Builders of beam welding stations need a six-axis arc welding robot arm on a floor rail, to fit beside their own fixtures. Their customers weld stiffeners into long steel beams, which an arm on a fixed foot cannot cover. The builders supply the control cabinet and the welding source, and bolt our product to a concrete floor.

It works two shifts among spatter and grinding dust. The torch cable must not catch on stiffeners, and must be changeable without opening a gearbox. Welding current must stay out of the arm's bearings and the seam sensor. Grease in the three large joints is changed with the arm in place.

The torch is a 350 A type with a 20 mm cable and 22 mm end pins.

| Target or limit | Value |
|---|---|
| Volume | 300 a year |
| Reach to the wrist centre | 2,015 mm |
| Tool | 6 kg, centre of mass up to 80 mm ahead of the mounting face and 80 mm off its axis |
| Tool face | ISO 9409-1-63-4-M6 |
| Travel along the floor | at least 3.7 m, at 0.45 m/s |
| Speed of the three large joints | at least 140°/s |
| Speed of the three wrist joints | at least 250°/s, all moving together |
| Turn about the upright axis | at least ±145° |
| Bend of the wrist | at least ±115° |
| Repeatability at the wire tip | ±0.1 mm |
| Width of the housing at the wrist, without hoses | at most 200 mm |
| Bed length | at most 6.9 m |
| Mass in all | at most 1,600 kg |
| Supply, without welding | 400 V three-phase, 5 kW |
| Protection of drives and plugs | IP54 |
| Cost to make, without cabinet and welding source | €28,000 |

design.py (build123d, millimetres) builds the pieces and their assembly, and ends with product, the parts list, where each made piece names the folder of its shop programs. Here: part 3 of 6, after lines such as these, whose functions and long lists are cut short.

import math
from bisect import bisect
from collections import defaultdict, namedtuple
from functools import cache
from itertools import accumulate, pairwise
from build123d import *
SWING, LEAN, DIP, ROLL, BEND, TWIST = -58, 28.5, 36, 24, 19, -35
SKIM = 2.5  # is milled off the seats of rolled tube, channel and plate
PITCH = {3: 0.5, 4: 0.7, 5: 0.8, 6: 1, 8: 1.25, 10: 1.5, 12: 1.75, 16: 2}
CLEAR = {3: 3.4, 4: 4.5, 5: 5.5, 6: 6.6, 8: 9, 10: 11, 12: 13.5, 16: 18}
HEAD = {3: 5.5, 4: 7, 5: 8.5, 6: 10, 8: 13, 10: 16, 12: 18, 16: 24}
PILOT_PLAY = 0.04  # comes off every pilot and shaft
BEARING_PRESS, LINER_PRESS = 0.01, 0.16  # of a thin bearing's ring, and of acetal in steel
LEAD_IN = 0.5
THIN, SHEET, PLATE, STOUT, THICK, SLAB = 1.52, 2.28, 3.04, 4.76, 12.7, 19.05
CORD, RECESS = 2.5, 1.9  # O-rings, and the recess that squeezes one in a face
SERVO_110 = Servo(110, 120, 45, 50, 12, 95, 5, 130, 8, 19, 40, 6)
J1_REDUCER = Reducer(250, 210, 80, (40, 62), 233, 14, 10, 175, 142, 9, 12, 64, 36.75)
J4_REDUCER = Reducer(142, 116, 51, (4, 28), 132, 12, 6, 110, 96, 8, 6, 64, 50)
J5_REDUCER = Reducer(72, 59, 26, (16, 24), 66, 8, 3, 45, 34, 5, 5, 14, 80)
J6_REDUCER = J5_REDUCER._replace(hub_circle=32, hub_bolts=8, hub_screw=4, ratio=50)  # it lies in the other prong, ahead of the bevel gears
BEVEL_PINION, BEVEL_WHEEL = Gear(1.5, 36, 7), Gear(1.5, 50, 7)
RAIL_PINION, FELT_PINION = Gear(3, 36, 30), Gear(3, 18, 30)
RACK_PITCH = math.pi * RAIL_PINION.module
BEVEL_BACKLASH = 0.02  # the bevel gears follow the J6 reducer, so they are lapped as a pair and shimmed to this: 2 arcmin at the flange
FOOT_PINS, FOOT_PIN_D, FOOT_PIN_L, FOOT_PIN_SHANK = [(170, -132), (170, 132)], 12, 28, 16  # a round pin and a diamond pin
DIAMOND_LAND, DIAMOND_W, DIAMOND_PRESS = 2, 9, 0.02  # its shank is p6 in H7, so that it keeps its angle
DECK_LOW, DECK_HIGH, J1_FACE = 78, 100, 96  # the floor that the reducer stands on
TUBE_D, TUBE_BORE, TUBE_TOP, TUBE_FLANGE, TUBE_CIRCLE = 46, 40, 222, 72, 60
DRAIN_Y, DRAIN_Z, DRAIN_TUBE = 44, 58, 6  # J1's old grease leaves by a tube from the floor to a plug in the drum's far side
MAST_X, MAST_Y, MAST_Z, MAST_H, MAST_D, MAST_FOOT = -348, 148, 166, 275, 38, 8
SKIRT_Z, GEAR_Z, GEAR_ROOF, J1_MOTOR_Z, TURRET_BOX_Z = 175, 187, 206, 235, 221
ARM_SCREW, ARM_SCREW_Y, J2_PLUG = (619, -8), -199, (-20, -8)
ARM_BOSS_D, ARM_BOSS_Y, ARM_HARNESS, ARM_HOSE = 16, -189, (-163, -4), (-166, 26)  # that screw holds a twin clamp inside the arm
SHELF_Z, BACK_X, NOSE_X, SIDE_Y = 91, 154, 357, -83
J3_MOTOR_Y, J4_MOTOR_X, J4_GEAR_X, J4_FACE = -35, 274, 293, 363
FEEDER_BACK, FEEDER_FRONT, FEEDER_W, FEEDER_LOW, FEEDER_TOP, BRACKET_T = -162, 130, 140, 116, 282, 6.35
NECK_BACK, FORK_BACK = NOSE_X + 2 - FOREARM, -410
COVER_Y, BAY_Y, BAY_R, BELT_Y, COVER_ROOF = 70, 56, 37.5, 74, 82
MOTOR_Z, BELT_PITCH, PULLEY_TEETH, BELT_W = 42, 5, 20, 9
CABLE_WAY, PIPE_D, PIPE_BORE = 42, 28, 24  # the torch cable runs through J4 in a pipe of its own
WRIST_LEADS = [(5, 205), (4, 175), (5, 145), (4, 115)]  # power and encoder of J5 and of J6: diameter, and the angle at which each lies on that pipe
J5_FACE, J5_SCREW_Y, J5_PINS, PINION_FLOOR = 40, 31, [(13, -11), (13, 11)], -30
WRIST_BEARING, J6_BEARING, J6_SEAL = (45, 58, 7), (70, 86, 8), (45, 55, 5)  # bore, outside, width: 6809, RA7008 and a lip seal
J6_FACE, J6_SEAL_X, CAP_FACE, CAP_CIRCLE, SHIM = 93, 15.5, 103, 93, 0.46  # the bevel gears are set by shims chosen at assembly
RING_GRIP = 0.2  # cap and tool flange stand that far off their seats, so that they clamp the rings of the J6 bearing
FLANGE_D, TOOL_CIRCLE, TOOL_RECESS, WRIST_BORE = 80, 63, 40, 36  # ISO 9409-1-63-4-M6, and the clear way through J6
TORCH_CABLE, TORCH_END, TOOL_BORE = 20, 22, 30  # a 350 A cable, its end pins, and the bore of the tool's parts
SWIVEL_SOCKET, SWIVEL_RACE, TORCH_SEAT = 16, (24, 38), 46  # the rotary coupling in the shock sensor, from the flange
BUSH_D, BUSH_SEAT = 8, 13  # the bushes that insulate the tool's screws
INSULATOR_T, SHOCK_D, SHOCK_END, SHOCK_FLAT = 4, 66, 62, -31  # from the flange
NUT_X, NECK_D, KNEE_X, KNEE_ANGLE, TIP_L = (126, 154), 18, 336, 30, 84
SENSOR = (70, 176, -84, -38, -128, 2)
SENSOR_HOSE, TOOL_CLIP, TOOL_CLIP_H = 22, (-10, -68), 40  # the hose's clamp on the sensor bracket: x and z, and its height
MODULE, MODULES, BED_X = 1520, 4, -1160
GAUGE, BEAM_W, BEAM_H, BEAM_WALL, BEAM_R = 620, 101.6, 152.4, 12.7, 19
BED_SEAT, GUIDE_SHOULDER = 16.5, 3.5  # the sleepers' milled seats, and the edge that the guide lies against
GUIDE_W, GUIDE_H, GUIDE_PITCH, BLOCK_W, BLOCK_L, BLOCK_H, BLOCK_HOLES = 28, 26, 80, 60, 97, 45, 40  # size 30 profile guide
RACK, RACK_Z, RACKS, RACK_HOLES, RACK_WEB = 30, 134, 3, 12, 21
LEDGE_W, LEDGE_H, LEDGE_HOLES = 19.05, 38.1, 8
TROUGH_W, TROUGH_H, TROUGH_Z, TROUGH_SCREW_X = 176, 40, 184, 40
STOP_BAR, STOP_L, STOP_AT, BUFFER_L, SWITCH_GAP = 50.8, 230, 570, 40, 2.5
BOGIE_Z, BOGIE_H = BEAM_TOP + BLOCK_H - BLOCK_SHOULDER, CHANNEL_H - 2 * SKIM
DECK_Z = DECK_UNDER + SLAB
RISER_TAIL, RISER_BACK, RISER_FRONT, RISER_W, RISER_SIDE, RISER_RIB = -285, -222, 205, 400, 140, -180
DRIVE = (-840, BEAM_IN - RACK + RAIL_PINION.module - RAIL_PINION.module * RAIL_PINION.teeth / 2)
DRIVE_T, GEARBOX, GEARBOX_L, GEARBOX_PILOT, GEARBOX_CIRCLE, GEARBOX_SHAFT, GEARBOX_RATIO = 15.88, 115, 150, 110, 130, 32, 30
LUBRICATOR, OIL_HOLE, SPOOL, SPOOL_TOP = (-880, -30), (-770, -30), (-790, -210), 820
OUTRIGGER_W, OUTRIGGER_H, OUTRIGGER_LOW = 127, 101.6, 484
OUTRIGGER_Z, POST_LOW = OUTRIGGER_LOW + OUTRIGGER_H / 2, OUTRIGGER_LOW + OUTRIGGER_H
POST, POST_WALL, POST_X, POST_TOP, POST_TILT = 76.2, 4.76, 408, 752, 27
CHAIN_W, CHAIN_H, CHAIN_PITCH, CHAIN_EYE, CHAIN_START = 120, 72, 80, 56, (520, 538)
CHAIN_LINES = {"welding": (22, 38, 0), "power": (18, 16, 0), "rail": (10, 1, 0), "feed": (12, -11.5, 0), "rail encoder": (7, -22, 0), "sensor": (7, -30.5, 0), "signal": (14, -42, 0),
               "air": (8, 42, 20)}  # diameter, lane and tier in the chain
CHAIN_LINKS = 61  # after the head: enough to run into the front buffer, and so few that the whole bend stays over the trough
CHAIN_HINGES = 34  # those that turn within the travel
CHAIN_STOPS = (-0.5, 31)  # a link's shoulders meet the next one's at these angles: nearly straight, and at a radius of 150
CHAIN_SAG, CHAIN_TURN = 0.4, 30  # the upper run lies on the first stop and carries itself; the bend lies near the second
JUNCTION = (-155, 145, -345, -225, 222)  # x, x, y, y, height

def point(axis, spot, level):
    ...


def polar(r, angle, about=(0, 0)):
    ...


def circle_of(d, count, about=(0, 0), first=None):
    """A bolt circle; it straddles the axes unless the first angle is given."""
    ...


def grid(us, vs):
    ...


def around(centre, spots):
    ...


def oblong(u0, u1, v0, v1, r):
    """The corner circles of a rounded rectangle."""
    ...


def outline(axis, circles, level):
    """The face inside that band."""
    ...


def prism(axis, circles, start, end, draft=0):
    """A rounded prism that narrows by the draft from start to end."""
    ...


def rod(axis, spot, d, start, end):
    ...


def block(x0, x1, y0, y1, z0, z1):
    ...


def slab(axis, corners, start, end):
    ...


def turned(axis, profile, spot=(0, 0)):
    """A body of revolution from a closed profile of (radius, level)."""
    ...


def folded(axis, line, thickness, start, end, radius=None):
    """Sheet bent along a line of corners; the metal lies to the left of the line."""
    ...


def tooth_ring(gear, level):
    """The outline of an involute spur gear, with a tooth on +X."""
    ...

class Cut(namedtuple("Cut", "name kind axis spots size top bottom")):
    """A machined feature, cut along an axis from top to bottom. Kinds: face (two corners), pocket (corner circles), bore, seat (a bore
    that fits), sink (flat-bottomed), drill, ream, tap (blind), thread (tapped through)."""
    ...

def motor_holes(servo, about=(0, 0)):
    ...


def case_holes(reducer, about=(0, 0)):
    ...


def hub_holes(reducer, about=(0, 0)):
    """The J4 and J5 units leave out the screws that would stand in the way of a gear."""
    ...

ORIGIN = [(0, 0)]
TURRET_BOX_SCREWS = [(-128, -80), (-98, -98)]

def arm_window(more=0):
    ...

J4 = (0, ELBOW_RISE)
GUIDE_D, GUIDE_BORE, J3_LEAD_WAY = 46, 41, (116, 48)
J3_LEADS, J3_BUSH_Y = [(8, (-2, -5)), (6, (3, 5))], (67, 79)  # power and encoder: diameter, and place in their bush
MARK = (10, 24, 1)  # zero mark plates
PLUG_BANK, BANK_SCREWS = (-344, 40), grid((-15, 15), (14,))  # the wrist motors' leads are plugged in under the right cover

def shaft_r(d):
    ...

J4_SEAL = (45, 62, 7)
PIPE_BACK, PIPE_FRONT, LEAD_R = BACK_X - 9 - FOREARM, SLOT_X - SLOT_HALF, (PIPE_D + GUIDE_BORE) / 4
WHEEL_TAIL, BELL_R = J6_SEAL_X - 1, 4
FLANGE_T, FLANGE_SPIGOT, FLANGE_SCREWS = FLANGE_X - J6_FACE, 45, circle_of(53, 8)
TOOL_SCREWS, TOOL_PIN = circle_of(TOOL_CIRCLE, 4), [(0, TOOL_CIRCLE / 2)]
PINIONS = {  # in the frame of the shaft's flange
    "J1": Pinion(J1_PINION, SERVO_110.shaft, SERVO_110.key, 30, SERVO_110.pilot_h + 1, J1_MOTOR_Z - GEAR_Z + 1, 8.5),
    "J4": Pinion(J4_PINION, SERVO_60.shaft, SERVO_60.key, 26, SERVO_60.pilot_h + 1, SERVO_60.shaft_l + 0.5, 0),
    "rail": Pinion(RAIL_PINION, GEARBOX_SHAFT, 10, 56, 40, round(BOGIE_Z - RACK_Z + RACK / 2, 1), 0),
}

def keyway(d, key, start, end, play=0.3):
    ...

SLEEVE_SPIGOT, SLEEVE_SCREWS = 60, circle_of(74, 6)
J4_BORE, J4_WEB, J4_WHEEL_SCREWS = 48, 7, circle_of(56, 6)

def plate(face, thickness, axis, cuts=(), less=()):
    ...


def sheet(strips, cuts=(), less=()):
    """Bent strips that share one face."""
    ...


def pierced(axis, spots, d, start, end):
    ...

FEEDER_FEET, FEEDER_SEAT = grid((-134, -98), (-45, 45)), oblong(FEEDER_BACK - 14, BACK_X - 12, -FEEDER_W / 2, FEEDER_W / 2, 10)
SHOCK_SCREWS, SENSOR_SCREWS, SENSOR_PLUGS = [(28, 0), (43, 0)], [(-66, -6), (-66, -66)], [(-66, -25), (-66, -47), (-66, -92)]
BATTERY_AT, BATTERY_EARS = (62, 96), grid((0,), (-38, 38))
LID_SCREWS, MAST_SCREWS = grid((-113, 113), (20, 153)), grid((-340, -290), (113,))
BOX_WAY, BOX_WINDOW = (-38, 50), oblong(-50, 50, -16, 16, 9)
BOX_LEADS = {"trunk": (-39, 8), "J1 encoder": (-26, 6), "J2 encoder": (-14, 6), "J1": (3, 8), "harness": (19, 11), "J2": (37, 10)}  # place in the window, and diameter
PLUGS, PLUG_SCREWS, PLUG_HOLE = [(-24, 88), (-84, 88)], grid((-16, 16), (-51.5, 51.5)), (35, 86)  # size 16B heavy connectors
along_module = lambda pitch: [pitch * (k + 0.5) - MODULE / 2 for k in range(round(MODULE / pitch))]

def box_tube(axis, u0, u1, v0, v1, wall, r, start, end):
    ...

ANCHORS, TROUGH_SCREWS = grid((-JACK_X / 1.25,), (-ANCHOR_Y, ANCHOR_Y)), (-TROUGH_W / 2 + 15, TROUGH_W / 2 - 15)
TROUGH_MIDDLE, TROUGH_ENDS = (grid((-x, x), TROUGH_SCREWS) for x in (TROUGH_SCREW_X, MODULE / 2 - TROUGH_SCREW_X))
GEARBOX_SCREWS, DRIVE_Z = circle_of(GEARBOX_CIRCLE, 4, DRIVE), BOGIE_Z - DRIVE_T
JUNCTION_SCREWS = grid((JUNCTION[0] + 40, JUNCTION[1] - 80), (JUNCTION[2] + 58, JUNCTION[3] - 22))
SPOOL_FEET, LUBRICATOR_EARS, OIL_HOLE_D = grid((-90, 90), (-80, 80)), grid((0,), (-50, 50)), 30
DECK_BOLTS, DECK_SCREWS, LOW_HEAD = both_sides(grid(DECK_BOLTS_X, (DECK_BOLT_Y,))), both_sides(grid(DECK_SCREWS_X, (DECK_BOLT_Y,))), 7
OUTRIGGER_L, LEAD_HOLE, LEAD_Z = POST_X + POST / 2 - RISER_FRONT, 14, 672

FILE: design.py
OUTRIGGER_CUTS = [Cut("cleaner's lead", "drill", "Y", [(0, POST_X - RISER_FRONT)], LEAD_HOLE, OUTRIGGER_H / 2, OUTRIGGER_H / 2 - POST_WALL)]


def make_outrigger():  # carries the post and the chain's bracket, and is the duct for the chain's cables
    return sheet([box_tube("Z", -OUTRIGGER_W / 2, OUTRIGGER_W / 2, -OUTRIGGER_H / 2, OUTRIGGER_H / 2, POST_WALL, 2 * POST_WALL, 0, OUTRIGGER_L)], OUTRIGGER_CUTS)


TRAY_Z, TRAY_H, TRAY_L, TRAY_W = 660, 52, 200, 140
TRAY_SCREWS = grid((-20, 0, 20), (TRAY_Z + 38,))
POST_CUTS = [Cut("tray screws", "thread", "X", TRAY_SCREWS, 4, POST / 2, POST / 2 - POST_WALL), Cut("cleaner's lead", "drill", "X", [(0, LEAD_Z)], LEAD_HOLE, -POST / 2, POST_WALL - POST / 2)]


def post_blank():
    square = box_tube("Z", -POST / 2, POST / 2, -POST / 2, POST / 2, POST_WALL, 2 * POST_WALL, POST_LOW, POST_TOP + POST)
    return square.split(Plane(Pos(0, 0, POST_TOP) * Rot(0, POST_TILT, 0)), Keep.BOTTOM)


def make_cleaner_post():
    return sheet([post_blank()], POST_CUTS)


SEAT_T, CLEANER_SCREWS = 9.53, grid((4, 32), (-53, 53))
SEAT_CUTS = [Cut("cleaner screws", "thread", "Z", CLEANER_SCREWS, 8, SEAT_T, 0)]


def make_cleaner_seat():
    return plate(outline("Z", oblong(-50, 50, -64, 64, 6), 0), SEAT_T, "Z", SEAT_CUTS)


def make_spatter_tray():
    half, ease, top = TRAY_W / 2, 2 * PLATE + 0.5, TRAY_Z + TRAY_H
    ends = folded("Y", [(0, top), (0, TRAY_Z), (TRAY_L, TRAY_Z), (TRAY_L + TRAY_H / 2, top)], PLATE, ease - half, half - ease)
    sides = folded("X", [(-half, top), (-half, TRAY_Z), (half, TRAY_Z), (half, top)], PLATE, ease, TRAY_L - ease)
    cheeks = [slab("Y", [(TRAY_L - ease, TRAY_Z + 2 * ease), (TRAY_L + TRAY_H / 2 - 2, top), (TRAY_L - ease, top)], side * half, side * (half - PLATE)) for side in (1, -1)]
    return sheet([ends, sides, *cheeks], less=[pierced("X", TRAY_SCREWS, CLEAR[4], -1, 4)])


CHAIN_SCREWS, CHAIN_SHEET = [(CHAIN_START[0] + x, CHAIN_START[1]) for x in (-14, 22)], 4.76


def make_chain_bracket():  # web and both cheeks are welded to the outrigger's end
    half, top = CHAIN_W / 2 + CHAIN_SHEET, CHAIN_START[1] + CHAIN_H / 2 + 2
    strip = folded("X", [(-half, top), (-half, OUTRIGGER_LOW), (half, OUTRIGGER_LOW), (half, top)], CHAIN_SHEET, POST_X + POST / 2, CHAIN_START[0] + CHAIN_PITCH / 2)
    return sheet([strip], less=[pierced("Y", CHAIN_SCREWS, CLEAR[8], -99, 99)])


# ======== Bought parts, modelled to their catalogue sizes

def solid_of(adds, cuts=()):
    with BuildPart() as part:
        add(adds)
        for cut in cuts:
            add(cut, mode=Mode.SUBTRACT)
    return part.part


def hexagon(flats, start, end, axis="Z", spot=(0, 0)):
    return slab(axis, circle_of(flats / math.cos(math.pi / 6), 6, spot, 0), start, end)


def tube(bore, d, start, end):
    return turned("Z", [(bore / 2, start), (d / 2, start), (d / 2, end), (bore / 2, end)])


def shank(d, length):
    return [(0, -length), (d / 2 - min(0.12 * d, 0.6), -length), (d / 2, min(0.12 * d, 0.6) - length), (d / 2, 0)]


def threads(axis, spots, d, start, end, male=False, pitch=None):
    return [{"male": male, "d": d, "pitch": pitch or PITCH[d], "from": list(point(axis, spot, start)), "to": list(point(axis, spot, end))} for spot in spots]


SOCKET = {3: 2.5, 4: 3, 5: 4, 6: 5, 8: 6, 10: 8, 12: 10, 16: 14}


@cache
def cap_screw(d, length):
    r = HEAD[d] / 2
    return solid_of([turned("Z", shank(d, length) + [(r, 0), (r, 0.9 * d), (r - 0.09 * d, d), (0, d)])], [hexagon(SOCKET[d], 0.45 * d, d)])


@cache
def button_screw(d, length):
    r, high = {4: 3.8, 5: 4.75, 6: 5.25, 8: 7}[d], 0.55 * d
    return solid_of([turned("Z", shank(d, length) + [(r, 0), (r, 0.15 * high), (0.9 * r, 0.4 * high), (0.42 * r, high), (0, high)])], [hexagon(0.62 * d, 0.4 * high, high)])


@cache
def hex_bolt(d, length):
    return solid_of([turned("Z", shank(d, length) + [(0, 0)]), hexagon(1.5 * d, 0, 0.625 * d)])


def low_head_screw(d, length):
    r = HEAD[d] / 2
    return solid_of([turned("Z", shank(d, length) + [(r, 0), (r, LOW_HEAD - 1), (r - 1, LOW_HEAD), (0, LOW_HEAD)])], [hexagon(8, LOW_HEAD - 5, LOW_HEAD)])


def set_screw(d, length):
    return solid_of([turned("Z", shank(d, length) + [(0, 0)])], [hexagon(d / 2, -d / 2, 0)])


def dowel(d, length):
    return solid_of([turned("Z", [(0, 0), (0.4 * d, 0), (d / 2, 0.1 * d), (d / 2, length - 0.1 * d), (0.4 * d, length), (0, length)])])


def diamond_pin():  # its two lands stand across the line to the round pin, so that it clocks the base and gives way along that line
    r, land, flank = shaft_r(FOOT_PIN_D), DIAMOND_LAND / 2, DIAMOND_W / 2
    diamond = slab("Z", [(r, -land), (r, land), (0, flank), (-r, land), (-r, -land), (0, -flank)], FOOT_PIN_SHANK, FOOT_PIN_L)
    return solid_of([dowel(FOOT_PIN_D + DIAMOND_PRESS, FOOT_PIN_SHANK), dowel(2 * r, FOOT_PIN_L) & diamond])


def spring_pin(d, length):
    return solid_of([dowel(d, length)], [rod("Z", (0, 0), 0.6 * d, 0, length), block(0, d, -0.05 * d, 0.05 * d, 0, length)])


def hex_nut(d, flats, high):
    return solid_of([hexagon(flats, 0, high)], [rod("Z", (0, 0), d, 0, high)])


def ring(bore, d, high):
    return solid_of([tube(bore, d, 0, high)])


def bearing_ring(size, outer):
    bore, d, wide = size
    race, play, edge = (bore + d) / 4 + 0.03 * outer, 0.03 * outer, (d if outer else bore) / 2
    collar = [(race, 0), (race, 2 - play), (race + 1.5, 2 - play), (race + 1.5, wide - 2 + play), (race, wide - 2 + play), (race, wide)]
    ease = edge + math.copysign(0.3, race - edge)
    return solid_of([turned("Z", [*collar, (ease, wide), (edge, wide - 0.3), (edge, 0.3), (ease, 0)])])


def o_ring(bore):
    return solid_of([Solid.make_torus((bore + CORD) / 2, CORD / 2)])


def insulating_bush(screw, d, length, collar=12):
    """Its collar lies on z = 0."""
    return solid_of([turned("Z", [(screw / 2 + 0.05, -length), (d / 2, -length), (d / 2, 0), (collar / 2, 0), (collar / 2, 2), (screw / 2 + 0.05, 2)])])


def ring_groove(r, middle):
    """For an O-ring on a pilot."""
    return [(r, middle - 1.7), (r - 2, middle - 1.7), (r - 2, middle + 1.7), (r, middle + 1.7)]


def o_ring_place(reducer):
    return Pos(0, 0, reducer.flange[1] + 6.7)


def lip_seal(bore, d, high):
    """Its lip and open side are toward +Z."""
    wall = min((d - bore) / 7, 2)
    return solid_of([turned("Z", [(bore / 2, 0), (d / 2, 0), (d / 2, high), (d / 2 - wall, high), (d / 2 - wall, wall), (bore / 2 + wall, wall), (bore / 2 + wall, high - wall),
                                  (bore / 2, high - wall)])])


def bumper(d, high, stud, length):
    return solid_of([turned("Z", shank(stud, length) + [(d / 2, 0), (d / 2, high - 2), (d / 2 - 2, high), (0, high)])])


def cable_clip(d, high, post):
    """A band on a screw-in foot; it grips the cable, which runs along X."""
    foot = high - d / 2 - 1
    return solid_of([turned("Z", shank(6, 11) + [(7, 0), (7, 3), (post / 2, 3), (post / 2, foot), (0, foot)]), rod("X", (0, high), d + 5, -6, 6)], [rod("X", (0, high), d, -8, 8)])


def twin_clamp():  # inside the upper arm, for the harness and the sensor hose
    x, lines = ARM_SCREW[0], [(*ARM_HARNESS, 15), (*ARM_HOSE, SENSOR_HOSE / 2)]
    return solid_of([prism("X", [(y, z, r + 3) for y, z, r in lines], x - 10, x + 10), rod("Y", ARM_SCREW, 14, ARM_BOSS_Y, ARM_HARNESS[0])],
                    [[prism("X", [line], x - 10, x + 10) for line in lines], rod("Y", ARM_SCREW, 6, ARM_BOSS_Y, ARM_BOSS_Y + 8)])


def window_trim():
    """Lines the edge of the upper arm's window, and follows its slope."""
    edge = [(630, -200), (736, -170)]
    band = lambda outside, inside: slab("Z", around((0, outside), edge) + around((0, inside), edge[::-1]), -50, 50)
    return solid_of([arm_window(0.3) & band(-3, 8), arm_window(2) & band(-3, -1)], [arm_window(-2)])


def j3_lead_bush():
    return solid_of([rod("Y", J3_LEAD_WAY, 28.2, *J3_BUSH_Y)], [[rod("Y", around(J3_LEAD_WAY, [spot])[0], d, *J3_BUSH_Y) for d, spot in J3_LEADS]])


def wrist_lead_bush():  # centres the pipe in the fork's rear wall, and makes the wrist motors' leads fast to the forearm
    span = FORK_BACK + 4, FORK_BACK + 20
    return solid_of([rod("X", (0, 0), CABLE_WAY + 2, *span)], [rod("X", (0, 0), PIPE_D - 0.6, *span), [rod("X", polar(LEAD_R, angle), d, *span) for d, angle in WRIST_LEADS]])


def drain_elbow():  # its outlet swivels
    drop = DECK_LOW - DRAIN_Z
    return solid_of([turned("Z", shank(6, 7) + [(0, 0)]), hexagon(10, 0, 6), rod("Z", (0, 0), 10, 6, drop + 5.5), rod("X", (0, drop), 9.5, 0, 16)],
                    [rod("Z", (0, 0), 4, -7, drop + 1), rod("X", (0, drop), 3.6, 0, 16), rod("X", (0, drop), DRAIN_TUBE, 6, 16)])


OUTLET_HEAD, OUTLET_TAIL = 10, 24


def drain_outlet():  # screwed in from outside, with the tube pushed into its tail
    body = turned("Z", [(0, -OUTLET_TAIL), (4.75, -OUTLET_TAIL), (4.75, -12), (6, -11), (6, 0), (0, 0)])
    return solid_of([body, hexagon(16, 0, OUTLET_HEAD)], [rod("Z", (0, 0), 4, -OUTLET_TAIL, 0), rod("Z", (0, 0), 6, 0, OUTLET_HEAD), rod("Z", (0, 0), DRAIN_TUBE, -OUTLET_TAIL, 10 - OUTLET_TAIL)])


# ---- Servo motors: the flange lies on z = 0 and the shaft points to +Z

def servo_section(servo, start, end, relieved=True):
    half, r = servo.frame / 2, HEAD[servo.screw] / 2 + 1
    body = block(-half, half, -half, half, start, end) & rod("Z", (0, 0), servo.circle + 2 * servo.screw + 4, start, end)
    corners = [prism("Z", [(*spot, r), (spot[0] * 1.4, spot[1] * 1.4, 1.6 * r)], start, end) for spot in circle_of(servo.circle, 4)]
    return body - corners if relieved else body


def plug_h(servo):
    return {40: 1.5, 60: 10}.get(servo.frame, 26)


def servo_stator(servo):
    core, journal = 0.56 * servo.frame, servo.shaft + 5
    return solid_of([servo_section(servo, -servo.flange, 0, False), servo_section(servo, -servo.stator, -servo.flange), rod("Z", (0, 0), servo.pilot - PILOT_PLAY, 0, servo.pilot_h)],
                    [[rod("Z", (0, 0), core + 0.8, 8 - servo.stator, -servo.flange - 2), rod("Z", (0, 0), journal + 0.06, -servo.stator, 9)],
                     pierced("Z", motor_holes(servo), CLEAR[servo.screw], -servo.flange, 0)])


def servo_rotor(servo):
    r, journal, core, tail = servo.shaft / 2 - 0.01, servo.shaft / 2 + 2.5, 0.28 * servo.frame, -servo.stator - servo.brake - 8
    shaft = turned("Z", [(0, tail), (journal, tail), (journal, 8.1 - servo.stator), (core, 8.1 - servo.stator), (core, -servo.flange - 2.1), (journal, -servo.flange - 2.1),
                         (journal, servo.pilot_h + 1), (r, servo.pilot_h + 1), (r, servo.shaft_l - 0.5), (r - 0.5, servo.shaft_l), (0, servo.shaft_l)])
    if not servo.key:
        return solid_of([shaft], [block(r - 0.5, 9, -9, 9, 8, servo.shaft_l)])
    return solid_of([shaft, keyway(servo.shaft, servo.key, servo.pilot_h + 4, servo.shaft_l - 2, 0)], [rod("Z", (0, 0), end_screw(servo), servo.shaft_l - 16, servo.shaft_l)])


def end_screw(servo):
    return 6 if servo.shaft > 14 else 5


def servo_brake(servo):
    back = -servo.stator - servo.brake
    return solid_of([servo_section(servo, back, -servo.stator), rod("Y", (0, back + servo.brake / 2), 0.26 * servo.frame, 0, servo.frame / 2 + plug_h(servo))],
                    [rod("Z", (0, 0), servo.shaft + 5.4, back, 0)])


def servo_encoder(servo):
    front, r = -servo.stator - servo.brake, 0.4 * servo.frame
    back, step = front - servo.encoder, 0.03 * servo.frame
    cap = turned("Z", [(0, front), (r + step, front), (r + step, front - 0.3 * servo.encoder), (r, front - 0.3 * servo.encoder), (r, back + step), (r - step, back), (0, back)])
    return solid_of([cap, rod("Y", (0, front - servo.encoder / 2), 0.18 * servo.frame, 0, servo.frame / 2 + plug_h(servo) / 2)], [rod("Z", (0, 0), servo.shaft + 5.4, front - 9, front)])


def servo_plug(servo, encoder=False):
    """Where the power or the encoder lead ends."""
    if encoder:
        return 0, servo.frame / 2 + plug_h(servo) / 2, -servo.stator - servo.brake - servo.encoder / 2
    return 0, servo.frame / 2 + plug_h(servo), -servo.stator - servo.brake / 2


# ---- Reducers, without their teeth and rollers: the output face lies on z = 0 and the input is toward +Z

def race(reducer):
    start = 8
    return start, min(reducer.hub / 2, reducer.pilot / 2 - 6), start + 0.2 * (reducer.length - start), start + 0.7 * (reducer.length - start)


def hub_depth(reducer):
    return 2 * reducer.hub_screw + 2


def reducer_case(reducer, sealed=False):
    (start, r, low, high), (front, back), pilot = race(reducer), reducer.flange, shaft_r(reducer.pilot)
    groove = ring_groove(pilot, o_ring_place(reducer).position.Z) * sealed
    skirt = [(r + 0.03, start), (pilot, start), (pilot, front)] if start < front else [(r + 0.03, start)]
    profile = [*skirt, (reducer.od / 2, front), (reducer.od / 2, back), (pilot, back), *groove, (pilot, reducer.length - 0.5), (pilot - 0.5, reducer.length), (r + 0.03, reducer.length),
               (r + 0.03, high + 0.03), (r + 2.53, high + 0.03), (r + 2.53, low - 0.03), (r + 0.03, low - 0.03)]
    return solid_of([turned("Z", profile)], [pierced("Z", case_holes(reducer), CLEAR[reducer.screw], front, back)])


def cam_room(reducer):
    return 0.55 * reducer.length, 0.8 * reducer.length, reducer.bore / 2 + 5


def reducer_output(reducer, holes, pins=()):
    (start, r, low, high), (near, far, cam), hub, bore = race(reducer), cam_room(reducer), shaft_r(reducer.hub), reducer.bore / 2 + 0.03
    hub += 0.025 * (reducer is J6_REDUCER)  # k5, for the wrist's bearing
    profile = [(bore, 0), (hub - 0.5, 0), (hub, 0.5), (hub, start - 0.2), *[(r, start - 0.2)] * (abs(r - hub) > 0.1), (min(r, hub), low), (r + 2.5, low), (r + 2.5, high), (r, high),
               (r, reducer.length - 0.5), (bore, reducer.length - 0.5),
               (bore, far + 0.03), (cam + 0.03, far + 0.03), (cam + 0.03, near - 0.03), (bore, near - 0.03)]
    return solid_of([turned("Z", profile)], [pierced("Z", holes, reducer.hub_screw, 0, hub_depth(reducer)) + pierced("Z", pins, 5.02, 0, 9)])


def reducer_input(reducer, bore, tail, cuts=(), start=2):
    """The shaft with its cam or pinion; tail is the profile behind the case."""
    near, far, cam = cam_room(reducer)
    return solid_of([turned("Z", [(bore / 2, start), (reducer.bore / 2, start), (reducer.bore / 2, near), (cam, near), (cam, far), (reducer.bore / 2, far), *tail, (bore / 2, tail[-1][1])])], cuts)


SLEEVE_Z = GEAR_Z - J1_FACE


def j1_sleeve():
    r, back = J1_REDUCER.bore / 2, J1_REDUCER.length + 1
    return reducer_input(J1_REDUCER, TUBE_D + 4, [(r, back), (44, back), (44, SLEEVE_Z), (shaft_r(SLEEVE_SPIGOT), SLEEVE_Z), (shaft_r(SLEEVE_SPIGOT), SLEEVE_Z + 8)],
                         [pierced("Z", SLEEVE_SCREWS, 5, back, SLEEVE_Z)])


def input_gear(servo, reducer, end):
    """On the motor's shaft, in the motor's frame."""
    start, seat = servo.pilot_h + 1, servo.shaft_l + 0.5
    return solid_of([rod("Z", (0, 0), reducer.bore - 2, start, end)],
                    [rod("Z", (0, 0), servo.shaft, start, seat), keyway(servo.shaft, servo.key, start, seat), rod("Z", (0, 0), CLEAR[6], seat, end)])


def flat_end(end):
    return block(3.5, 9, -9, 9, end - 13, end)


def wrist_wave():
    end = BELT_Y + 7 - J5_FACE
    return reducer_input(J5_REDUCER, 0, [(J5_REDUCER.bore / 2, end - 13), (3.99, end - 13), (3.99, end)], [flat_end(end)])


def j4_output():
    """The flange of the hollow J4 unit, which turns with the forearm."""
    unit, (front, back) = J4_REDUCER, J4_REDUCER.flange
    bore, pilot = J4_SEAL[1] / 2, shaft_r(unit.pilot)
    profile = [(bore, 0), (pilot - 0.5, 0), (pilot, 0.5), (pilot, front), (unit.od / 2, front), (unit.od / 2, back), (50.03, back), (50.03, 22.03), (54.03, 22.03), (54.03, 11.97),
               (50.03, 11.97), (50.03, 7.8), (bore - 2, 7.8), (bore - 2, J4_SEAL[2]), (bore, J4_SEAL[2])]
    return solid_of([turned("Z", profile)], [pierced("Z", case_holes(unit), CLEAR[unit.screw], front, back)])


J4_HOLES, J4_RING = [(y, -z) for y, z in hub_holes(J4_REDUCER)], J4_REDUCER.length - 7  # the O-ring on its pilot lies ahead of the pinion's bore


def j4_case():
    unit, (near, far, cam) = J4_REDUCER, cam_room(J4_REDUCER)
    bore, hub = unit.bore / 2 + 0.03, shaft_r(unit.hub)
    profile = [(bore, 8), (50, 8), (50, 12), (54, 12), (54, 22), (50, 22), (50, 28.2), (hub, 28.2), *ring_groove(hub, J4_RING), (hub, unit.length - 0.5), (hub - 0.5, unit.length), (bore, unit.length),
               (bore, far + 0.03), (cam + 0.03, far + 0.03), (cam + 0.03, near - 0.03), (bore, near - 0.03)]
    return solid_of([turned("Z", profile)], [pierced("Z", J4_HOLES, unit.hub_screw, unit.length - hub_depth(unit), unit.length)])


J4_SHAFT_END = J4_FACE - J4_GEAR_X - J4_WEB


def j4_wave():
    r = J4_REDUCER.bore / 2
    return reducer_input(J4_REDUCER, J4_BORE, [(r, J4_SHAFT_END - 6), (r - 0.02, J4_SHAFT_END - 5), (r - 0.02, J4_SHAFT_END)],
                         [pierced("Z", J4_WHEEL_SCREWS, 3, J4_SHAFT_END - 8, J4_SHAFT_END)], 9)


def bevel_gear(gear, mate, body, turn):
    """Straight bevel teeth about Z with their apex at the origin, on a body that goes on from the root cone. Their flanks are involutes on the back cone."""
    m, cone, slope = gear.module, gear.module * math.hypot(gear.teeth, mate.teeth) / 2, math.atan2(gear.teeth, mate.teeth)
    at = lambda share, rise: ((cone * math.sin(slope) + rise * math.cos(slope)) * share, (cone * math.cos(slope) - rise * math.sin(slope)) * share)
    small, pitch_r = 1 - gear.width / cone, cone * math.tan(slope)
    involute = lambda r: math.tan(a := math.acos(pitch_r * math.cos(math.radians(20)) / r)) - a
    half = lambda r: math.degrees((math.pi * m - BEVEL_BACKLASH) / (4 * pitch_r) + involute(pitch_r) - involute(r))
    flank = [polar(r, half(r), (-pitch_r, 0)) for r in (pitch_r + rise * m for rise in (-1, -0.5, 0, 0.5, 0.95))]

    def tooth_outline(share):
        up, down = ([Vector(at(share, rise)[0], side * wide * share, at(share, rise)[1]) for rise, wide in [(-1.5 * m, flank[0][1]), *flank]] for side in (-1, 1))
        return Wire([Edge.make_line(*up[:2]), Edge.make_spline(up[1:]), Edge.make_line(up[-1], down[-1]), Edge.make_spline(down[:0:-1]), Edge.make_line(*down[1::-1]), Edge.make_line(down[0], up[0])])
    tooth = Solid.make_loft([tooth_outline(share) for share in (small + 0.004, 0.996)], ruled=True)
    teeth = [tooth.rotate(Axis.Z, (k + turn) * 360 / gear.teeth) for k in range(gear.teeth)]
    front, back = at(small, -1.25 * m), at(1, -1.25 * m)
    return [turned("Z", [front, back, *body]), *teeth]


WHEEL_FACE, PINION_FACE, PINION_WEB, BANK_PLUGS, SPINDLE_END = 25.5, 33.5, 4, (-15, -5, 5, 15), J6_FACE - RING_GRIP


def bevel_wheel():  # the hollow spindle of J6; a gear maker cuts, grinds and laps the pair to this drawing
    seat, shoulder, bore, neck = (J6_BEARING[0] + BEARING_PRESS) / 2, J6_FACE - J6_BEARING[2], TOOL_RECESS / 2, J6_SEAL[0] / 2
    body = [(34, 33), (25, 33), (25, 76), (37, 79), (37, shoulder), (seat, shoulder), (seat, SPINDLE_END - LEAD_IN), (seat - LEAD_IN, SPINDLE_END), (FLANGE_SPIGOT / 2, SPINDLE_END),
            (FLANGE_SPIGOT / 2, J6_FACE - 3.5), (bore, J6_FACE - 3.5), (bore, WHEEL_TAIL), (neck - 0.6, WHEEL_TAIL), (neck, WHEEL_TAIL + 1), (neck, WHEEL_FACE), (30, WHEEL_FACE)]
    return solid_of(bevel_gear(BEVEL_WHEEL, BEVEL_PINION, body, -TWIST * BEVEL_WHEEL.teeth / 360), [pierced("Z", FLANGE_SCREWS, 4, J6_FACE - 10, SPINDLE_END)])


def bevel_pinion():  # screwed to the J6 reducer's output
    back, spigot, holes = J5_FACE - SHIM, J6_REDUCER.bore / 2, hub_holes(J6_REDUCER)
    body = [(24, back), (spigot, back), (spigot, J5_FACE + 1.5), (0, J5_FACE + 1.5), (0, PINION_FACE), (20.5, PINION_FACE)]
    return solid_of(bevel_gear(BEVEL_PINION, BEVEL_WHEEL, body, 0.5), [pierced("Z", holes, CLEAR[4], PINION_FACE, back), pierced("Z", holes, 7.5, PINION_FACE, back - PINION_WEB)])


def plug_bank():  # two power and two encoder plugs in their keyed sockets
    plugs = [block(x - 4.2, x + 4.2, -18, 8, 3, 13) for x in BANK_PLUGS]
    return solid_of([prism("Z", oblong(-20, 20, -18, 18, 4), 0, 3), *plugs], [pierced("Z", BANK_SCREWS, CLEAR[3], 0, 3)])


PULLEY_R = BELT_PITCH * PULLEY_TEETH / (2 * math.pi) - 0.57


def pulley():
    grooves = pierced("Z", circle_of(2 * PULLEY_R - 1, PULLEY_TEETH), 3.1, -5, 5)
    return solid_of([turned("Z", [(4, -6), (17.5, -6), (17.5, -5), (PULLEY_R, -5), (PULLEY_R, 5), (17.5, 5), (17.5, 6), (4, 6)])], [grooves, rod("X", (0, 0), 3, 0, 20)])


def belt(motor):
    loop = lambda r: prism("Y", [(*motor, r), (0, 0, r)], -BELT_W / 2, BELT_W / 2)
    return solid_of([loop(PULLEY_R + 1.8)], [loop(PULLEY_R + 0.01)])


# ---- Welding gear

FEEDER_FOOT, FEEDER_SOCKET = SHELF_Z + BRACKET_T + PLATE, FEEDER_FRONT - 36  # the torch cable's end is clamped in the socket by a screw under the lid


def feeder_case():
    half, low, top = FEEDER_W / 2, FEEDER_LOW, FEEDER_TOP - 12
    case = prism("Y", [(FEEDER_BACK + 30, low + 8, 8), (FEEDER_FRONT - 8, low + 8, 8), (FEEDER_FRONT - 8, top - 8, 8), (FEEDER_BACK + 22, top - 14, 14),
                       (FEEDER_BACK + 10, low + 26, 10)], -half, half)
    feet = pierced("Z", FEEDER_FEET + grid((100,), (-56, 56)), 22, FEEDER_FOOT, low + 6)
    louvres = [prism("Y", [(x, z, 3), (x + 56, z, 3)], side * half, side * (half - 3)) for side in (1, -1) for x, zs in ((-128, (150, 170, 190, 236, 256)), (8, (150, 170, 236, 256)))
               for z in zs]
    return solid_of([case, *feet, rod("X", J4, 20, FEEDER_BACK - 16, FEEDER_BACK + 30)],
                    [louvres, pierced("Z", FEEDER_FEET, 8, FEEDER_FOOT, FEEDER_FOOT + 16), rod("X", J4, TORCH_END, FEEDER_SOCKET, FEEDER_FRONT)])


def feeder_lid():
    half, top = FEEDER_W / 2, FEEDER_TOP - 12
    latches = [block(x, x + 44, -8, 8, FEEDER_TOP - 1, FEEDER_TOP + 8) for x in (-92, 44)]
    return solid_of([prism("Z", oblong(FEEDER_BACK + 24, FEEDER_FRONT - 34, -half, half, 10), top, FEEDER_TOP, 20), *latches])


def feeder_nose():
    """The red end plate with the torch's socket."""
    half, top = FEEDER_W / 2, FEEDER_TOP - 12
    return solid_of([prism("X", oblong(-half, half, FEEDER_LOW + 30, FEEDER_TOP + 4, 14), FEEDER_FRONT, FEEDER_FRONT + 10),
                     block(FEEDER_FRONT - 32, FEEDER_FRONT, 14 - half, half - 14, top, FEEDER_TOP + 4),
                     rod("X", J4, 44, FEEDER_FRONT, FEEDER_FRONT + 13)], [rod("X", J4, TORCH_END, FEEDER_SOCKET, BACK_X)])


def shock_sensor():
    bore, (back, front) = TOOL_BORE / 2, SWIVEL_RACE
    body = turned("X", [(bore, INSULATOR_T), (FLANGE_D / 2 - 1, INSULATOR_T), (FLANGE_D / 2 - 1, BUSH_SEAT), (SHOCK_D / 2, BUSH_SEAT), (SHOCK_D / 2, SHOCK_END - 2),
                        (SHOCK_D / 2 - 2, SHOCK_END), (12, SHOCK_END), (12, TORCH_SEAT), (bore, TORCH_SEAT), (bore, front), (bore + 3, front), (bore + 3, back), (bore, back)])
    return solid_of([body], [block(0, 70, -40, SHOCK_FLAT, -30, 30), pierced("X", TOOL_SCREWS, BUSH_D + 0.2, 0, 20), pierced("X", TOOL_SCREWS, 12.5, BUSH_SEAT, 70),
                             pierced("X", TOOL_PIN, 6.1, 0, 8.3), pierced("Y", SHOCK_SCREWS, 5, SHOCK_FLAT, SHOCK_FLAT + 9)])


def torch_swivel():
    play = 0.03
    r, back, front, end = TOOL_BORE / 2 - play, SWIVEL_RACE[0] + play, SWIVEL_RACE[1] - play, TORCH_SEAT - play
    return solid_of([turned("X", [(TORCH_END / 2, INSULATOR_T + 1), (r, INSULATOR_T + 1), (r, back), (r + 3, back), (r + 3, front), (r, front), (r, end), (3, end), (3, SWIVEL_SOCKET),
                                  (TORCH_END / 2, SWIVEL_SOCKET)])])


def shock_threads():
    return threads("X", ORIGIN, 24, SHOCK_END, TORCH_SEAT, pitch=1.5) + threads("Y", SHOCK_SCREWS, 5, SHOCK_FLAT, SHOCK_FLAT + 9)


def torch_body():
    folds = [(r, SHOCK_END + 4 + 5 * k) for k, r in enumerate((21, 17, 21, 17, 20, 16, 19, 15))]
    return solid_of([turned("X", [(3, TORCH_SEAT), (12, TORCH_SEAT), (12, SHOCK_END), (21, SHOCK_END), *folds, (14, NUT_X[0] - 14), (14, NUT_X[0]), (3, NUT_X[0])])])


def torch_nut():
    start, end = NUT_X
    return solid_of([turned("X", [(3, start), (15, start), (17, start + 2), (17, end - 8), (12, end), (3, end)])], [pierced("X", circle_of(37, 12), 5, start, end)])


KNEE = Pos(KNEE_X, 0, 0) * Rot(0, -KNEE_ANGLE, 0)


def torch_neck():
    with BuildPart() as neck:
        with BuildLine():
            FilletPolyline((NUT_X[1], 0, 0), (KNEE_X, 0, 0), (KNEE * Pos(TIP_L - 42, 0, 0)).position, radius=70)
        with BuildSketch(Plane.YZ.offset(NUT_X[1])):
            Circle(NECK_D / 2)
            Circle(3, mode=Mode.SUBTRACT)
        sweep()
    return neck.part


def gas_nozzle():
    start = TIP_L - 42
    return solid_of([turned("X", [(3, start), (11.5, start), (11.5, start + 8), (10.5, start + 9), (10.5, start + 22), (8, TIP_L), (6.5, TIP_L), (8.5, start + 22),
                                  (8.5, start + 6), (3, start + 6)])])


def contact_tip():
    return solid_of([turned("X", [(0, TIP_L - 36), (4, TIP_L - 36), (4, TIP_L - 8), (2, TIP_L - 2), (0.6, TIP_L - 2), (0.6, TIP_L + 10), (0, TIP_L + 10)])])


def seam_sensor():
    x0, x1, y0, y1, z0, z1 = SENSOR
    case = prism("Y", [(x0 + 3, z0 + 3, 3), (x1 - 22, z0 + 3, 3), (x1 - 3, z0 + 18, 3), (x1 - 3, z1 - 3, 3), (x0 + 3, z1 - 3, 3)], y0, y1)
    panel_screws = pierced("Y", grid((x0 + 5, x1 - 7), (z0 + 28, z1 - 5)), 5, y0, y0 - 1)
    return solid_of([case, *panel_screws], [pierced("X", SENSOR_SCREWS, 4, x0, x0 + 9), block(x1 - 2, x1, y0 + 8, y1 - 8, z0 + 26, z1 - 10),
                             prism("Y", oblong(x0 + 10, x1 - 14, z0 + 34, z1 - 10, 4), y0, y0 + 1)])


def sensor_window():
    x0, x1, y0, y1, z0, z1 = SENSOR
    return solid_of([block(x1 - 2, x1, y0 + 8, y1 - 8, z0 + 26, z1 - 10)])


def sensor_plug():
    return solid_of([turned("Z", [(0, 0), (6, 0), (6, 6), (7, 6), (7, 16), (5, 17), (4, 30), (0, 30)])])


def cleaner_frame():
    """Foot, column with the seam of its back panel, and the two arms that hold the reamer."""
    return solid_of([block(-32, 44, -62, 62, 0, 10), block(-32, -18, -46, 46, 0, 118), prism("Y", [(-28, 82, 4), (34, 82, 4), (34, 316, 10), (-16, 300, 16)], -46, 46),
                     block(30, 176, -42, 42, 84, 102), prism("Z", oblong(30, 196, -44, 44, 10), 240, 264), block(30, 104, -30, 30, 296, 320), block(178, 212, -18, 18, 150, 250),
                     prism("Z", oblong(4, 84, -36, 36, 30), 308, 330, 12), *pierced("Y", [(52, 308), (88, 308)], 10, -30, -36)],
                    [pierced("Z", CLEANER_SCREWS, CLEAR[8], 0, 10), prism("Y", [(8, 270, 4), (8, 300, 4)], -46, -42),
                     [prism("Y", [(-22, 76, 1), (-20, 322, 1)], side * 46, side * 44.5) for side in (1, -1)]])


def cleaner_cover():
    """Over the valves on the column's back, with its four screws."""
    return solid_of([prism("X", oblong(-45, 45, 34, 118, 3), -34, -32), *pierced("X", grid((-37, 37), (42, 110)), 6, -35.5, -34)])


def cleaner_motor():
    body = prism("Y", [(52, 108, 6), (164, 108, 6), (156, 190, 14), (52, 198, 6)], -44, 44)
    return solid_of([body, rod("Z", (122, 0), 58, 200, 240), rod("Z", (66, -18), 28, 200, 240)], [pierced("Y", grid((76, 146), (138, 160)), 7, -44, -38)])


def cleaner_clamp():
    return solid_of([turned("Z", [(0, 264), (32, 264), (32, 274), (27, 276), (27, 352), (29, 353), (29, 362), (14, 362), (14, 290), (0, 290)], (144, 0)),
                     hexagon(14, 108, 118, "X", (0, 336)), rod("X", (0, 336), 9, 90, 108)])


def cleaner_cutter():
    return solid_of([prism("Y", oblong(212, 292, 150, 308, 3), -40, 0), rod("Z", (250, -20), 24, 134, 152), rod("Y", (262, 164), 12, -40, -42)],
                    [block(232, 272, -30, -10, 296, 308)])


def cleaner_valve():
    return solid_of([hexagon(26, -46, -62, "Y", (-25, 50)), rod("Y", (-25, 50), 18, -62, -80), rod("Z", (-25, -71), 11, -30, 50)])

def spring_mast(side):
    """A coil spring that holds a hose up; its foot lies toward that side."""
    coils = [(r, 22 + 12.5 * k + z) for k in range(round((MAST_H - 16) / 12.5)) for r, z in ((MAST_D / 2 - 4, 0), (MAST_D / 2, 2.5), (MAST_D / 2, 6), (MAST_D / 2 - 4, 8.5))]
    spring = turned("Z", [(13.5, -20), (MAST_D / 2 + 2, -20), (MAST_D / 2 + 2, 18), (MAST_D / 2 - 4, 18), *coils, (13.5, coils[-1][1])])
    holes = [(x - MAST_X, side * (MAST_Y - y)) for x, y in MAST_SCREWS]
    foot = [prism("Z", oblong(-16, 72, *sorted((side * 22, side * 50)), 4), 0, MAST_FOOT), block(-15, 15, *sorted((side * 14, side * 30)), 0, MAST_FOOT)]
    return solid_of([spring, *foot], [pierced("Z", holes, CLEAR[8], 0, MAST_FOOT)])


def lead_seal():
    grown = lambda more: [(y, z, r + more) for y, z, r in BOX_WINDOW]
    return solid_of([prism("Z", grown(4), -3, 0), prism("Z", grown(1.5), 0, 12)], [[rod("Z", (y, 0), d, -3, 12) for y, d in BOX_LEADS.values()]])


def heavy_plug():
    """Bulkhead housing and hood, with the cable leaving toward -Y."""
    return solid_of([prism("Z", oblong(-22, 22, -57, 57, 3), 0, 5), prism("Z", oblong(-21, 21, -45, 45, 5), 5, 72, 2), block(-17, 17, -41, 41, -14, 0), rod("Y", (0, 48), 25, -62, -40),
                     block(-25, 25, -12, 12, 14, 36)], [pierced("Z", PLUG_SCREWS, CLEAR[4], 0, 5)])


def battery_pack():
    return solid_of([prism("Z", oblong(-29, 29, -31, 31, 3), 0, 18), block(-8, 8, -44, 44, 0, 9)], [pierced("Z", BATTERY_EARS, CLEAR[4], 0, 9)])


def conduit_elbow(thread):
    """A fitting that turns its conduit toward +X."""
    d = 1.4 * thread
    return solid_of([rod("Z", (0, 0), thread, -11, 0), turned("Z", [(0, 0), (d / 2, 0), (d / 2, 0.85 * d), (0.38 * d, d), (0, d)]), rod("X", (0, 0.52 * d), 0.9 * d, 0, 0.62 * d)],
                    [rod("Z", (0, 0), 0.75 * thread, -11, 0.5 * d)])


def lock_nut(thread):
    return solid_of([hexagon(1.2 * thread + 1, 0, 5)], [rod("Z", (0, 0), thread, 0, 5)])


def turret_box():
    shape, seam, top = oblong(-172, -82, -130, -68, 5), TURRET_BOX_Z + 38, TURRET_BOX_Z + 46
    body, lid = prism("Z", shape, TURRET_BOX_Z, seam), [prism("Z", [(x, y, r - 1) for x, y, r in shape], seam, seam + 1), prism("Z", shape, seam + 1, top, 6)]
    lid_screws = pierced("Z", grid((-164, -90), (-122, -76)), 7, top, top + 1.5)
    return solid_of([body, *lid, *lid_screws, prism("Z", oblong(-172, -140, -130, -68, 5), TURRET_BOX_Z - 14, TURRET_BOX_Z + 1), rod("Y", (-110, TURRET_BOX_Z + 20), 24, -142, -128)],
                    [pierced("Z", TURRET_BOX_SCREWS, CLEAR[5], 0, 300), pierced("Z", TURRET_BOX_SCREWS, 10, TURRET_BOX_Z + 10, 300)])


def grommet(bore, hole, wall):
    """Its groove takes a wall that lies under z = 0."""
    return solid_of([turned("Z", [(bore / 2, -wall - 2), (hole / 2 + 2, -wall - 2), (hole / 2 + 2, -wall), (hole / 2, -wall), (hole / 2, 0), (hole / 2 + 2, 0),
                                  (hole / 2 + 2, 2), (bore / 2, 2)])])


def edge_trim(circles, wall):
    """Round a window in a wall that lies under z = 0."""
    grown = lambda more: [(u, v, r + more) for u, v, r in circles]
    return solid_of([prism("Z", circles, -wall, 0), prism("Z", grown(2), 0, 2), prism("Z", grown(2), -wall - 2, -wall)], [prism("Z", grown(-2), -wall - 2, 2)])


def push_in_grommet(bore, hole, wall):
    """Its shank is squeezed in the hole of a wall that lies under z = 0."""
    return solid_of([turned("Z", [(bore / 2, -wall - 2), (hole / 2 + 0.4, -wall - 2), (hole / 2 + 0.4, 0), (hole / 2 + 3, 0), (hole / 2 + 3, 2), (bore / 2, 2)])])


def zero_mark():
    return solid_of([block(-MARK[0] / 2, MARK[0] / 2, -MARK[1] / 2, MARK[1] / 2, 0, MARK[2])])


# ---- Rail

def guide_section(play):
    w, h = GUIDE_W / 2 + play, GUIDE_H + play
    side = [(w, 0), (w, 9 + play), (w - 3, 12 + play), (w - 3, 16 - play), (w, 19 - play), (w, h - 2), (w - 2, h)]
    return side + [(-y, z) for y, z in side[::-1]]


def guide_rail(length):
    """It starts at the origin."""
    holes = [(GUIDE_PITCH * (k + 0.5), 0) for k in range(length // GUIDE_PITCH)]
    return solid_of([slab("X", guide_section(0), 0.02, length - 0.02)], [pierced("Z", holes, 9, 0, GUIDE_H), pierced("Z", holes, 14, GUIDE_H - 12, GUIDE_H)])


BLOCK_TAPS = grid((-BLOCK_HOLES / 2, BLOCK_HOLES / 2), (-BLOCK_HOLES / 2, BLOCK_HOLES / 2))


def guide_block():
    return solid_of([block(-35, 35, -BLOCK_W / 2, BLOCK_W / 2, 6, BLOCK_H), block(-BLOCK_L / 2, BLOCK_L / 2, 1 - BLOCK_W / 2, BLOCK_W / 2 - 1, 7, BLOCK_H - 2)],
                    [slab("X", guide_section(0.03), -BLOCK_L, BLOCK_L), pierced("Z", BLOCK_TAPS, 8, BLOCK_H - 10, BLOCK_H)])


RACK_SCREWS = [(x + k * MODULE, -LEDGE_W / 2) for k in range(RACKS) for x in along_module(MODULE / RACK_HOLES)]


def rack():  # three butted lengths, drilled to order, as one piece
    """It starts with the first module. The back lies on y = 0 and the teeth point to -Y."""
    m, lean, start, end = RAIL_PINION.module, math.tan(math.radians(20)), -MODULE / 2, (RACKS - 0.5) * MODULE
    tip, root, floor = RACK_PITCH / 4 - m * lean - 0.05, RACK_PITCH / 4 + 1.25 * m * lean - 0.05, 2.25 * m - RACK
    first = start + (DRIVE[0] - BED_X + RACK_PITCH / 2) % RACK_PITCH
    middles = [x for k in range(round(RACKS * MODULE / RACK_PITCH)) if start + root < (x := first + k * RACK_PITCH) < end - root]
    teeth = [(x + dx, y) for x in middles for dx, y in ((-root, floor), (-tip, -RACK), (tip, -RACK), (root, floor))]
    return solid_of([slab("Z", [(start, 0), (start, floor), *teeth, (end, floor), (end, 0)], -RACK / 2, RACK / 2)],
                    [pierced("Z", RACK_SCREWS, CLEAR[8], -RACK, RACK), pierced("Z", RACK_SCREWS, 15, RACK_WEB - RACK / 2, RACK)])


def gearbox_case():
    half = GEARBOX / 2
    return solid_of([rod("Z", (0, 0), GEARBOX_PILOT - PILOT_PLAY, 0, 12), prism("Z", oblong(-half, half, -half, half, 8), -20, 0), rod("Z", (0, 0), GEARBOX - 3, 24 - GEARBOX_L, -20),
                     prism("Z", oblong(-half, half, -half, half, 8), -GEARBOX_L, 24 - GEARBOX_L)],
                    [turned("Z", [(0, 12), (22.53, 12), (22.53, -29.97), (45.03, -29.97), (45.03, -90.03), (21, -90.03), (21, 6 - GEARBOX_L), (SERVO_110.pilot / 2, 6 - GEARBOX_L),
                                  (SERVO_110.pilot / 2, -GEARBOX_L), (0, -GEARBOX_L)]),
                     pierced("Z", circle_of(GEARBOX_CIRCLE, 4), 8, -18, 0), pierced("Z", motor_holes(SERVO_110), 8, -GEARBOX_L, 18 - GEARBOX_L)])


def gearbox_output():
    p = PINIONS["rail"]
    shaft = turned("Z", [(0, -90), (45, -90), (45, -30), (22.5, -30), (22.5, p.start), (p.bore / 2 - 0.01, p.start), (p.bore / 2 - 0.01, p.end - 0.5), (0, p.end - 0.5)])
    return solid_of([shaft, keyway(p.bore, p.key, p.start + 4, p.end - 4, 0)], [rod("Z", (0, 0), 12, p.end - 30, p.end)])


def gearbox_input():
    """The sun gear's clamping hub, in the motor's frame."""
    start, servo = SERVO_110.pilot_h + 1, SERVO_110
    return solid_of([rod("Z", (0, 0), 40, start + 0.5, GEARBOX_L - 90.5)],
                    [rod("Z", (0, 0), servo.shaft, start, servo.shaft_l + 1), keyway(servo.shaft, servo.key, start, servo.shaft_l + 1)])


FELT_LOW, FELT_HIGH, OIL_Z = RACK_Z - FELT_PINION.width / 2, RACK_Z + FELT_PINION.width / 2, DECK_Z + 40
OIL_OUTLETS = (-28, -14, 0, 14, 28)


def felt_axle():  # it is bored for the oil
    return solid_of([turned("Z", [(0, FELT_LOW - 4), (10, FELT_LOW - 4), (10, FELT_LOW - 0.1), (5.95, FELT_LOW - 0.1), (5.95, FELT_HIGH + 0.1), (10, FELT_HIGH + 0.1), (10, DRIVE_Z),
                                  (5, DRIVE_Z), (5, BOGIE_Z), (4, BOGIE_Z), (4, BOGIE_Z + 10), (0, BOGIE_Z + 10)]), hexagon(22, DRIVE_Z - 12, DRIVE_Z)])


def felt_pinion():
    return solid_of([Solid.extrude(tooth_ring(FELT_PINION, FELT_LOW), (0, 0, FELT_PINION.width))], [rod("Z", (0, 0), 12, FELT_LOW, FELT_HIGH)])


def lubricator():  # a metering pump under its cartridge
    outlets = pierced("X", grid(OIL_OUTLETS, (OIL_Z - DECK_Z,)), 9, 30, 50)
    return solid_of([prism("Z", oblong(-40, 40, -40, 40, 8), 0, 55), block(-12, 12, -60, 60, 0, 6), rod("Z", (0, 0), 72, 55, 140), *outlets], [pierced("Z", LUBRICATOR_EARS, CLEAR[6], 0, 6)])


SPOOL_OUTLET = 140


def spool_holder():  # a closed case for a 300 mm spool on a braked hub, and a mast that holds the liner up
    return solid_of([prism("Z", oblong(-105, 105, -95, 95, 10), 0, 5), block(-70, 70, -60, 60, 0, 60), rod("Y", (0, 190), 340, -65, 65), rod("Z", (SPOOL_OUTLET, 0), 26, 190, SPOOL_TOP)],
                    [pierced("Z", SPOOL_FEET, CLEAR[8], 0, 5)])


def anchor():  # its 125 mm in the concrete are left off
    return solid_of([rod("Z", (0, 0), 16, 0, SLAB + 28), rod("Z", (0, 0), 34, SLAB, SLAB + 3), hexagon(24, SLAB + 3, SLAB + 17)])


def beam_plug():  # without the ribs that grip the tube's raw bore
    wall = BEAM_WALL - 0.03
    return solid_of([prism("X", oblong(SKIM - BEAM_W / 2, BEAM_W / 2 - SKIM, SKIM + 0.5 - BEAM_H / 2, BEAM_H / 2 - GUIDE_SHOULDER, BEAM_R), -5, 0),
                     box_tube("X", wall - BEAM_W / 2, BEAM_W / 2 - wall, wall - BEAM_H / 2, BEAM_H / 2 - wall, 2.5, BEAM_R - wall, 0, 18)])


def limit_switch():  # the striker plate passes over it without touching, 25 mm before the buffer
    return solid_of([block(-10, 10, -21, 21, 0, 6), block(-13, 13, -9, 9, 0, round(DRIVE_Z - SWITCH_GAP - RACK_Z - STOP_BAR / 2))], [pierced("Z", [(0, -15), (0, 15)], CLEAR[5], 0, 6)])


CHAIN_LOW, CHAIN_FOOT, PIN_COVER = TROUGH_Z + SHEET + CHAIN_H / 2 + 2, 3, [(-12, 0, 11), (26, 0, 11)]
CHAIN_ANCHOR_X = BED_X + MODULE  # the last link lies over the stands at the first joint of the bed
CHAIN_END = CHAIN_ANCHOR_X + CHAIN_PITCH / 2


def root(error, low, high):
    """Where a rising function is nought."""
    for _ in range(30):
        middle = (low + high) / 2
        low, high = (low, middle) if error(middle) > 0 else (middle, high)
    return middle


@cache
def chain_slopes(travel=0):
    """Of each link, with the carriage that far along: the head, the upper run on its stops, the bend, and the run in the trough."""
    slopes = lambda start, upper: [0] + [min(start + CHAIN_SAG * k, max(CHAIN_TURN * (upper - k), -180)) for k in range(1, CHAIN_LINKS)]
    end = lambda start, upper, i: CHAIN_START[i] + sum(polar(CHAIN_PITCH, slope)[i] for slope in slopes(start, upper))
    start_for = lambda upper: root(lambda start: end(start, upper, 1) - CHAIN_LOW, -CHAIN_TURN, CHAIN_TURN)
    upper = root(lambda upper: end(start_for(upper), upper, 0) + travel - CHAIN_END, 0, CHAIN_LINKS - 180 / CHAIN_TURN)
    return slopes(start_for(upper), upper)


def chain_bends(travel=0):
    return [a - b for a, b in pairwise(chain_slopes(travel))][:CHAIN_HINGES]


def chain_places():
    pins = accumulate(chain_slopes(), lambda pin, slope: polar(CHAIN_PITCH, slope, pin), initial=CHAIN_START)
    return [Pos(x, 0, z) * Rot(0, -slope, 0) for (x, z), slope in zip(pins, chain_slopes() + [-180])]


def chain_link(eyes=True, pins=True, adds=(), holes=()):
    """Its eyes lie at the origin and its pins one pitch on; an end link lacks the one or the other."""
    half, r, parts, rooms = CHAIN_W / 2, CHAIN_H / 2, list(adds), list(holes)
    top, under = (r * math.tan(math.radians(abs(stop) / 2)) for stop in CHAIN_STOPS)
    web = [(0, 0), (under, -r), (CHAIN_PITCH - under, -r), (CHAIN_PITCH, 0), (CHAIN_PITCH - top, r), (top, r)]
    for side in (1, -1):
        inner, middle, outer = side * (half - 10), side * (half - 5), side * half
        parts += [slab("Y", web, inner, middle) - rod("Y", (0, 0), CHAIN_EYE + 0.6, inner, middle), slab("Y", web, middle, outer) - rod("Y", (CHAIN_PITCH, 0), CHAIN_EYE + 0.6, middle, outer),
                  rod("Y", (CHAIN_PITCH, 0), CHAIN_EYE, inner, middle - side * 0.2) if pins else rod("Y", (CHAIN_PITCH, 0), CHAIN_H - 2, inner, outer),
                  rod("Y", (0, 0), CHAIN_EYE, middle + side * 0.2, outer) if eyes else rod("Y", (0, 0), CHAIN_H - 2, inner, outer)]
        parts += [rod("Y", (CHAIN_PITCH, 0), 18, inner, outer - side * 2.2)] if pins else []
        rooms += [rod("Y", (0, 0), 18.4, middle, outer), prism("Y", PIN_COVER, outer - side * 2, outer)] if eyes else []
    lids = [block(seam, CHAIN_PITCH - seam, 9 - half, half - 9, z, z + 3) for seam, z in ((under + 0.5, -r), (top + 1, r - 3))]
    return solid_of(parts + lids, rooms)


CHAIN_TAPS = [(x - CHAIN_START[0], 0) for x, _ in CHAIN_SCREWS]


def chain_head():  # its screws go into steel bushes
    return chain_link(eyes=False, holes=pierced("Y", CHAIN_TAPS, 8, -CHAIN_W, CHAIN_W))


def chain_threads():
    return [thread for side in (1, -1) for thread in threads("Y", CHAIN_TAPS, 8, side * CHAIN_W / 2, side * (CHAIN_W / 2 - 10))]


def chain_anchor():
    """It lies on its back, with a foot that is screwed through the trough to its stands."""
    floor = CHAIN_LOW - TROUGH_Z - SHEET
    foot = [block(-12, CHAIN_PITCH + 12, y - 9, y + 9, floor - CHAIN_FOOT, floor) for y in TROUGH_SCREWS]
    return chain_link(pins=False, adds=[*foot, block(22, CHAIN_PITCH + 12, *TROUGH_SCREWS, floor - CHAIN_FOOT, floor)],
                      holes=pierced("Z", around((CHAIN_PITCH / 2, 0), TROUGH_MIDDLE), CLEAR[6], 0, floor))


def strain_relief():  # a comb and its bar, which two screws draw onto the lines in an end link
    half = CHAIN_W / 2 - 10
    ways = [rod("X", (lane, tier), d, -10, 10) for d, lane, tier in CHAIN_LINES.values()]
    return solid_of([block(-10, 10, -half, half, -20, 27), *pierced("Z", grid((0,), (-30, 26)), HEAD[5], 27, 32)], [ways])


def pin_cover():
    return solid_of([prism("Z", PIN_COVER, -2, 0)])


Gland = namedtuple("Gland", "x z thread")
FEED_GLAND, LEAD_GLANDS, BOX_SHEET = Gland(-36, DECK_Z + 38, 20), [Gland(-70, DECK_Z + 62, 12), Gland(-100, DECK_Z + 82, 12)], 1.2  # in the box's back
GLAND_L = 24


def cable_gland(thread, d):
    flats = thread + 4
    dome = turned("Z", [(0, 0), (flats / 2 - 1, 0), (flats / 2 - 1, GLAND_L - 4), (d / 2 + 1.5, GLAND_L), (0, GLAND_L)])
    return solid_of([rod("Z", (0, 0), thread, -8, 0), dome, hexagon(flats, 0, 5), hexagon(flats, 9, GLAND_L - 5)], [rod("Z", (0, 0), d, -8, GLAND_L)])


def junction_box():
    x0, x1, y0, y1, high = JUNCTION
    return solid_of([block(x0, x1, y0 + 16, y1, DECK_Z, DECK_Z + high)],
                    [block(x0 + BOX_SHEET, x1 - BOX_SHEET, y0, y1 - BOX_SHEET, DECK_Z + BOX_SHEET, DECK_Z + high - BOX_SHEET), pierced("Z", JUNCTION_SCREWS, CLEAR[6], DECK_Z, DECK_Z + 2),
                     [rod("Y", gland[:2], gland.thread + 0.5, y1 - 2, y1) for gland in (FEED_GLAND, *LEAD_GLANDS)]])


def junction_door():
    x0, x1, y0, y1, high = JUNCTION
    return solid_of([block(x0, x1, y0, y0 + 16, DECK_Z + 1, DECK_Z + high)], [block(x0 + 1.2, x1 - 1.2, y0 + 1.2, y0 + 16, DECK_Z + 2.2, DECK_Z + high - 1.2)])


def junction_lock():
    x, y, z = JUNCTION[1] - 52, JUNCTION[2], DECK_Z + 98
    return solid_of([prism("Y", [(x, z - 28, 14), (x, z + 28, 14)], y, y - 5, 12), prism("Y", [(x, z - 4, 8), (x, z + 28, 8)], y - 5, y - 8), rod("Y", (x, z - 26), 15, y - 5, y - 9)])
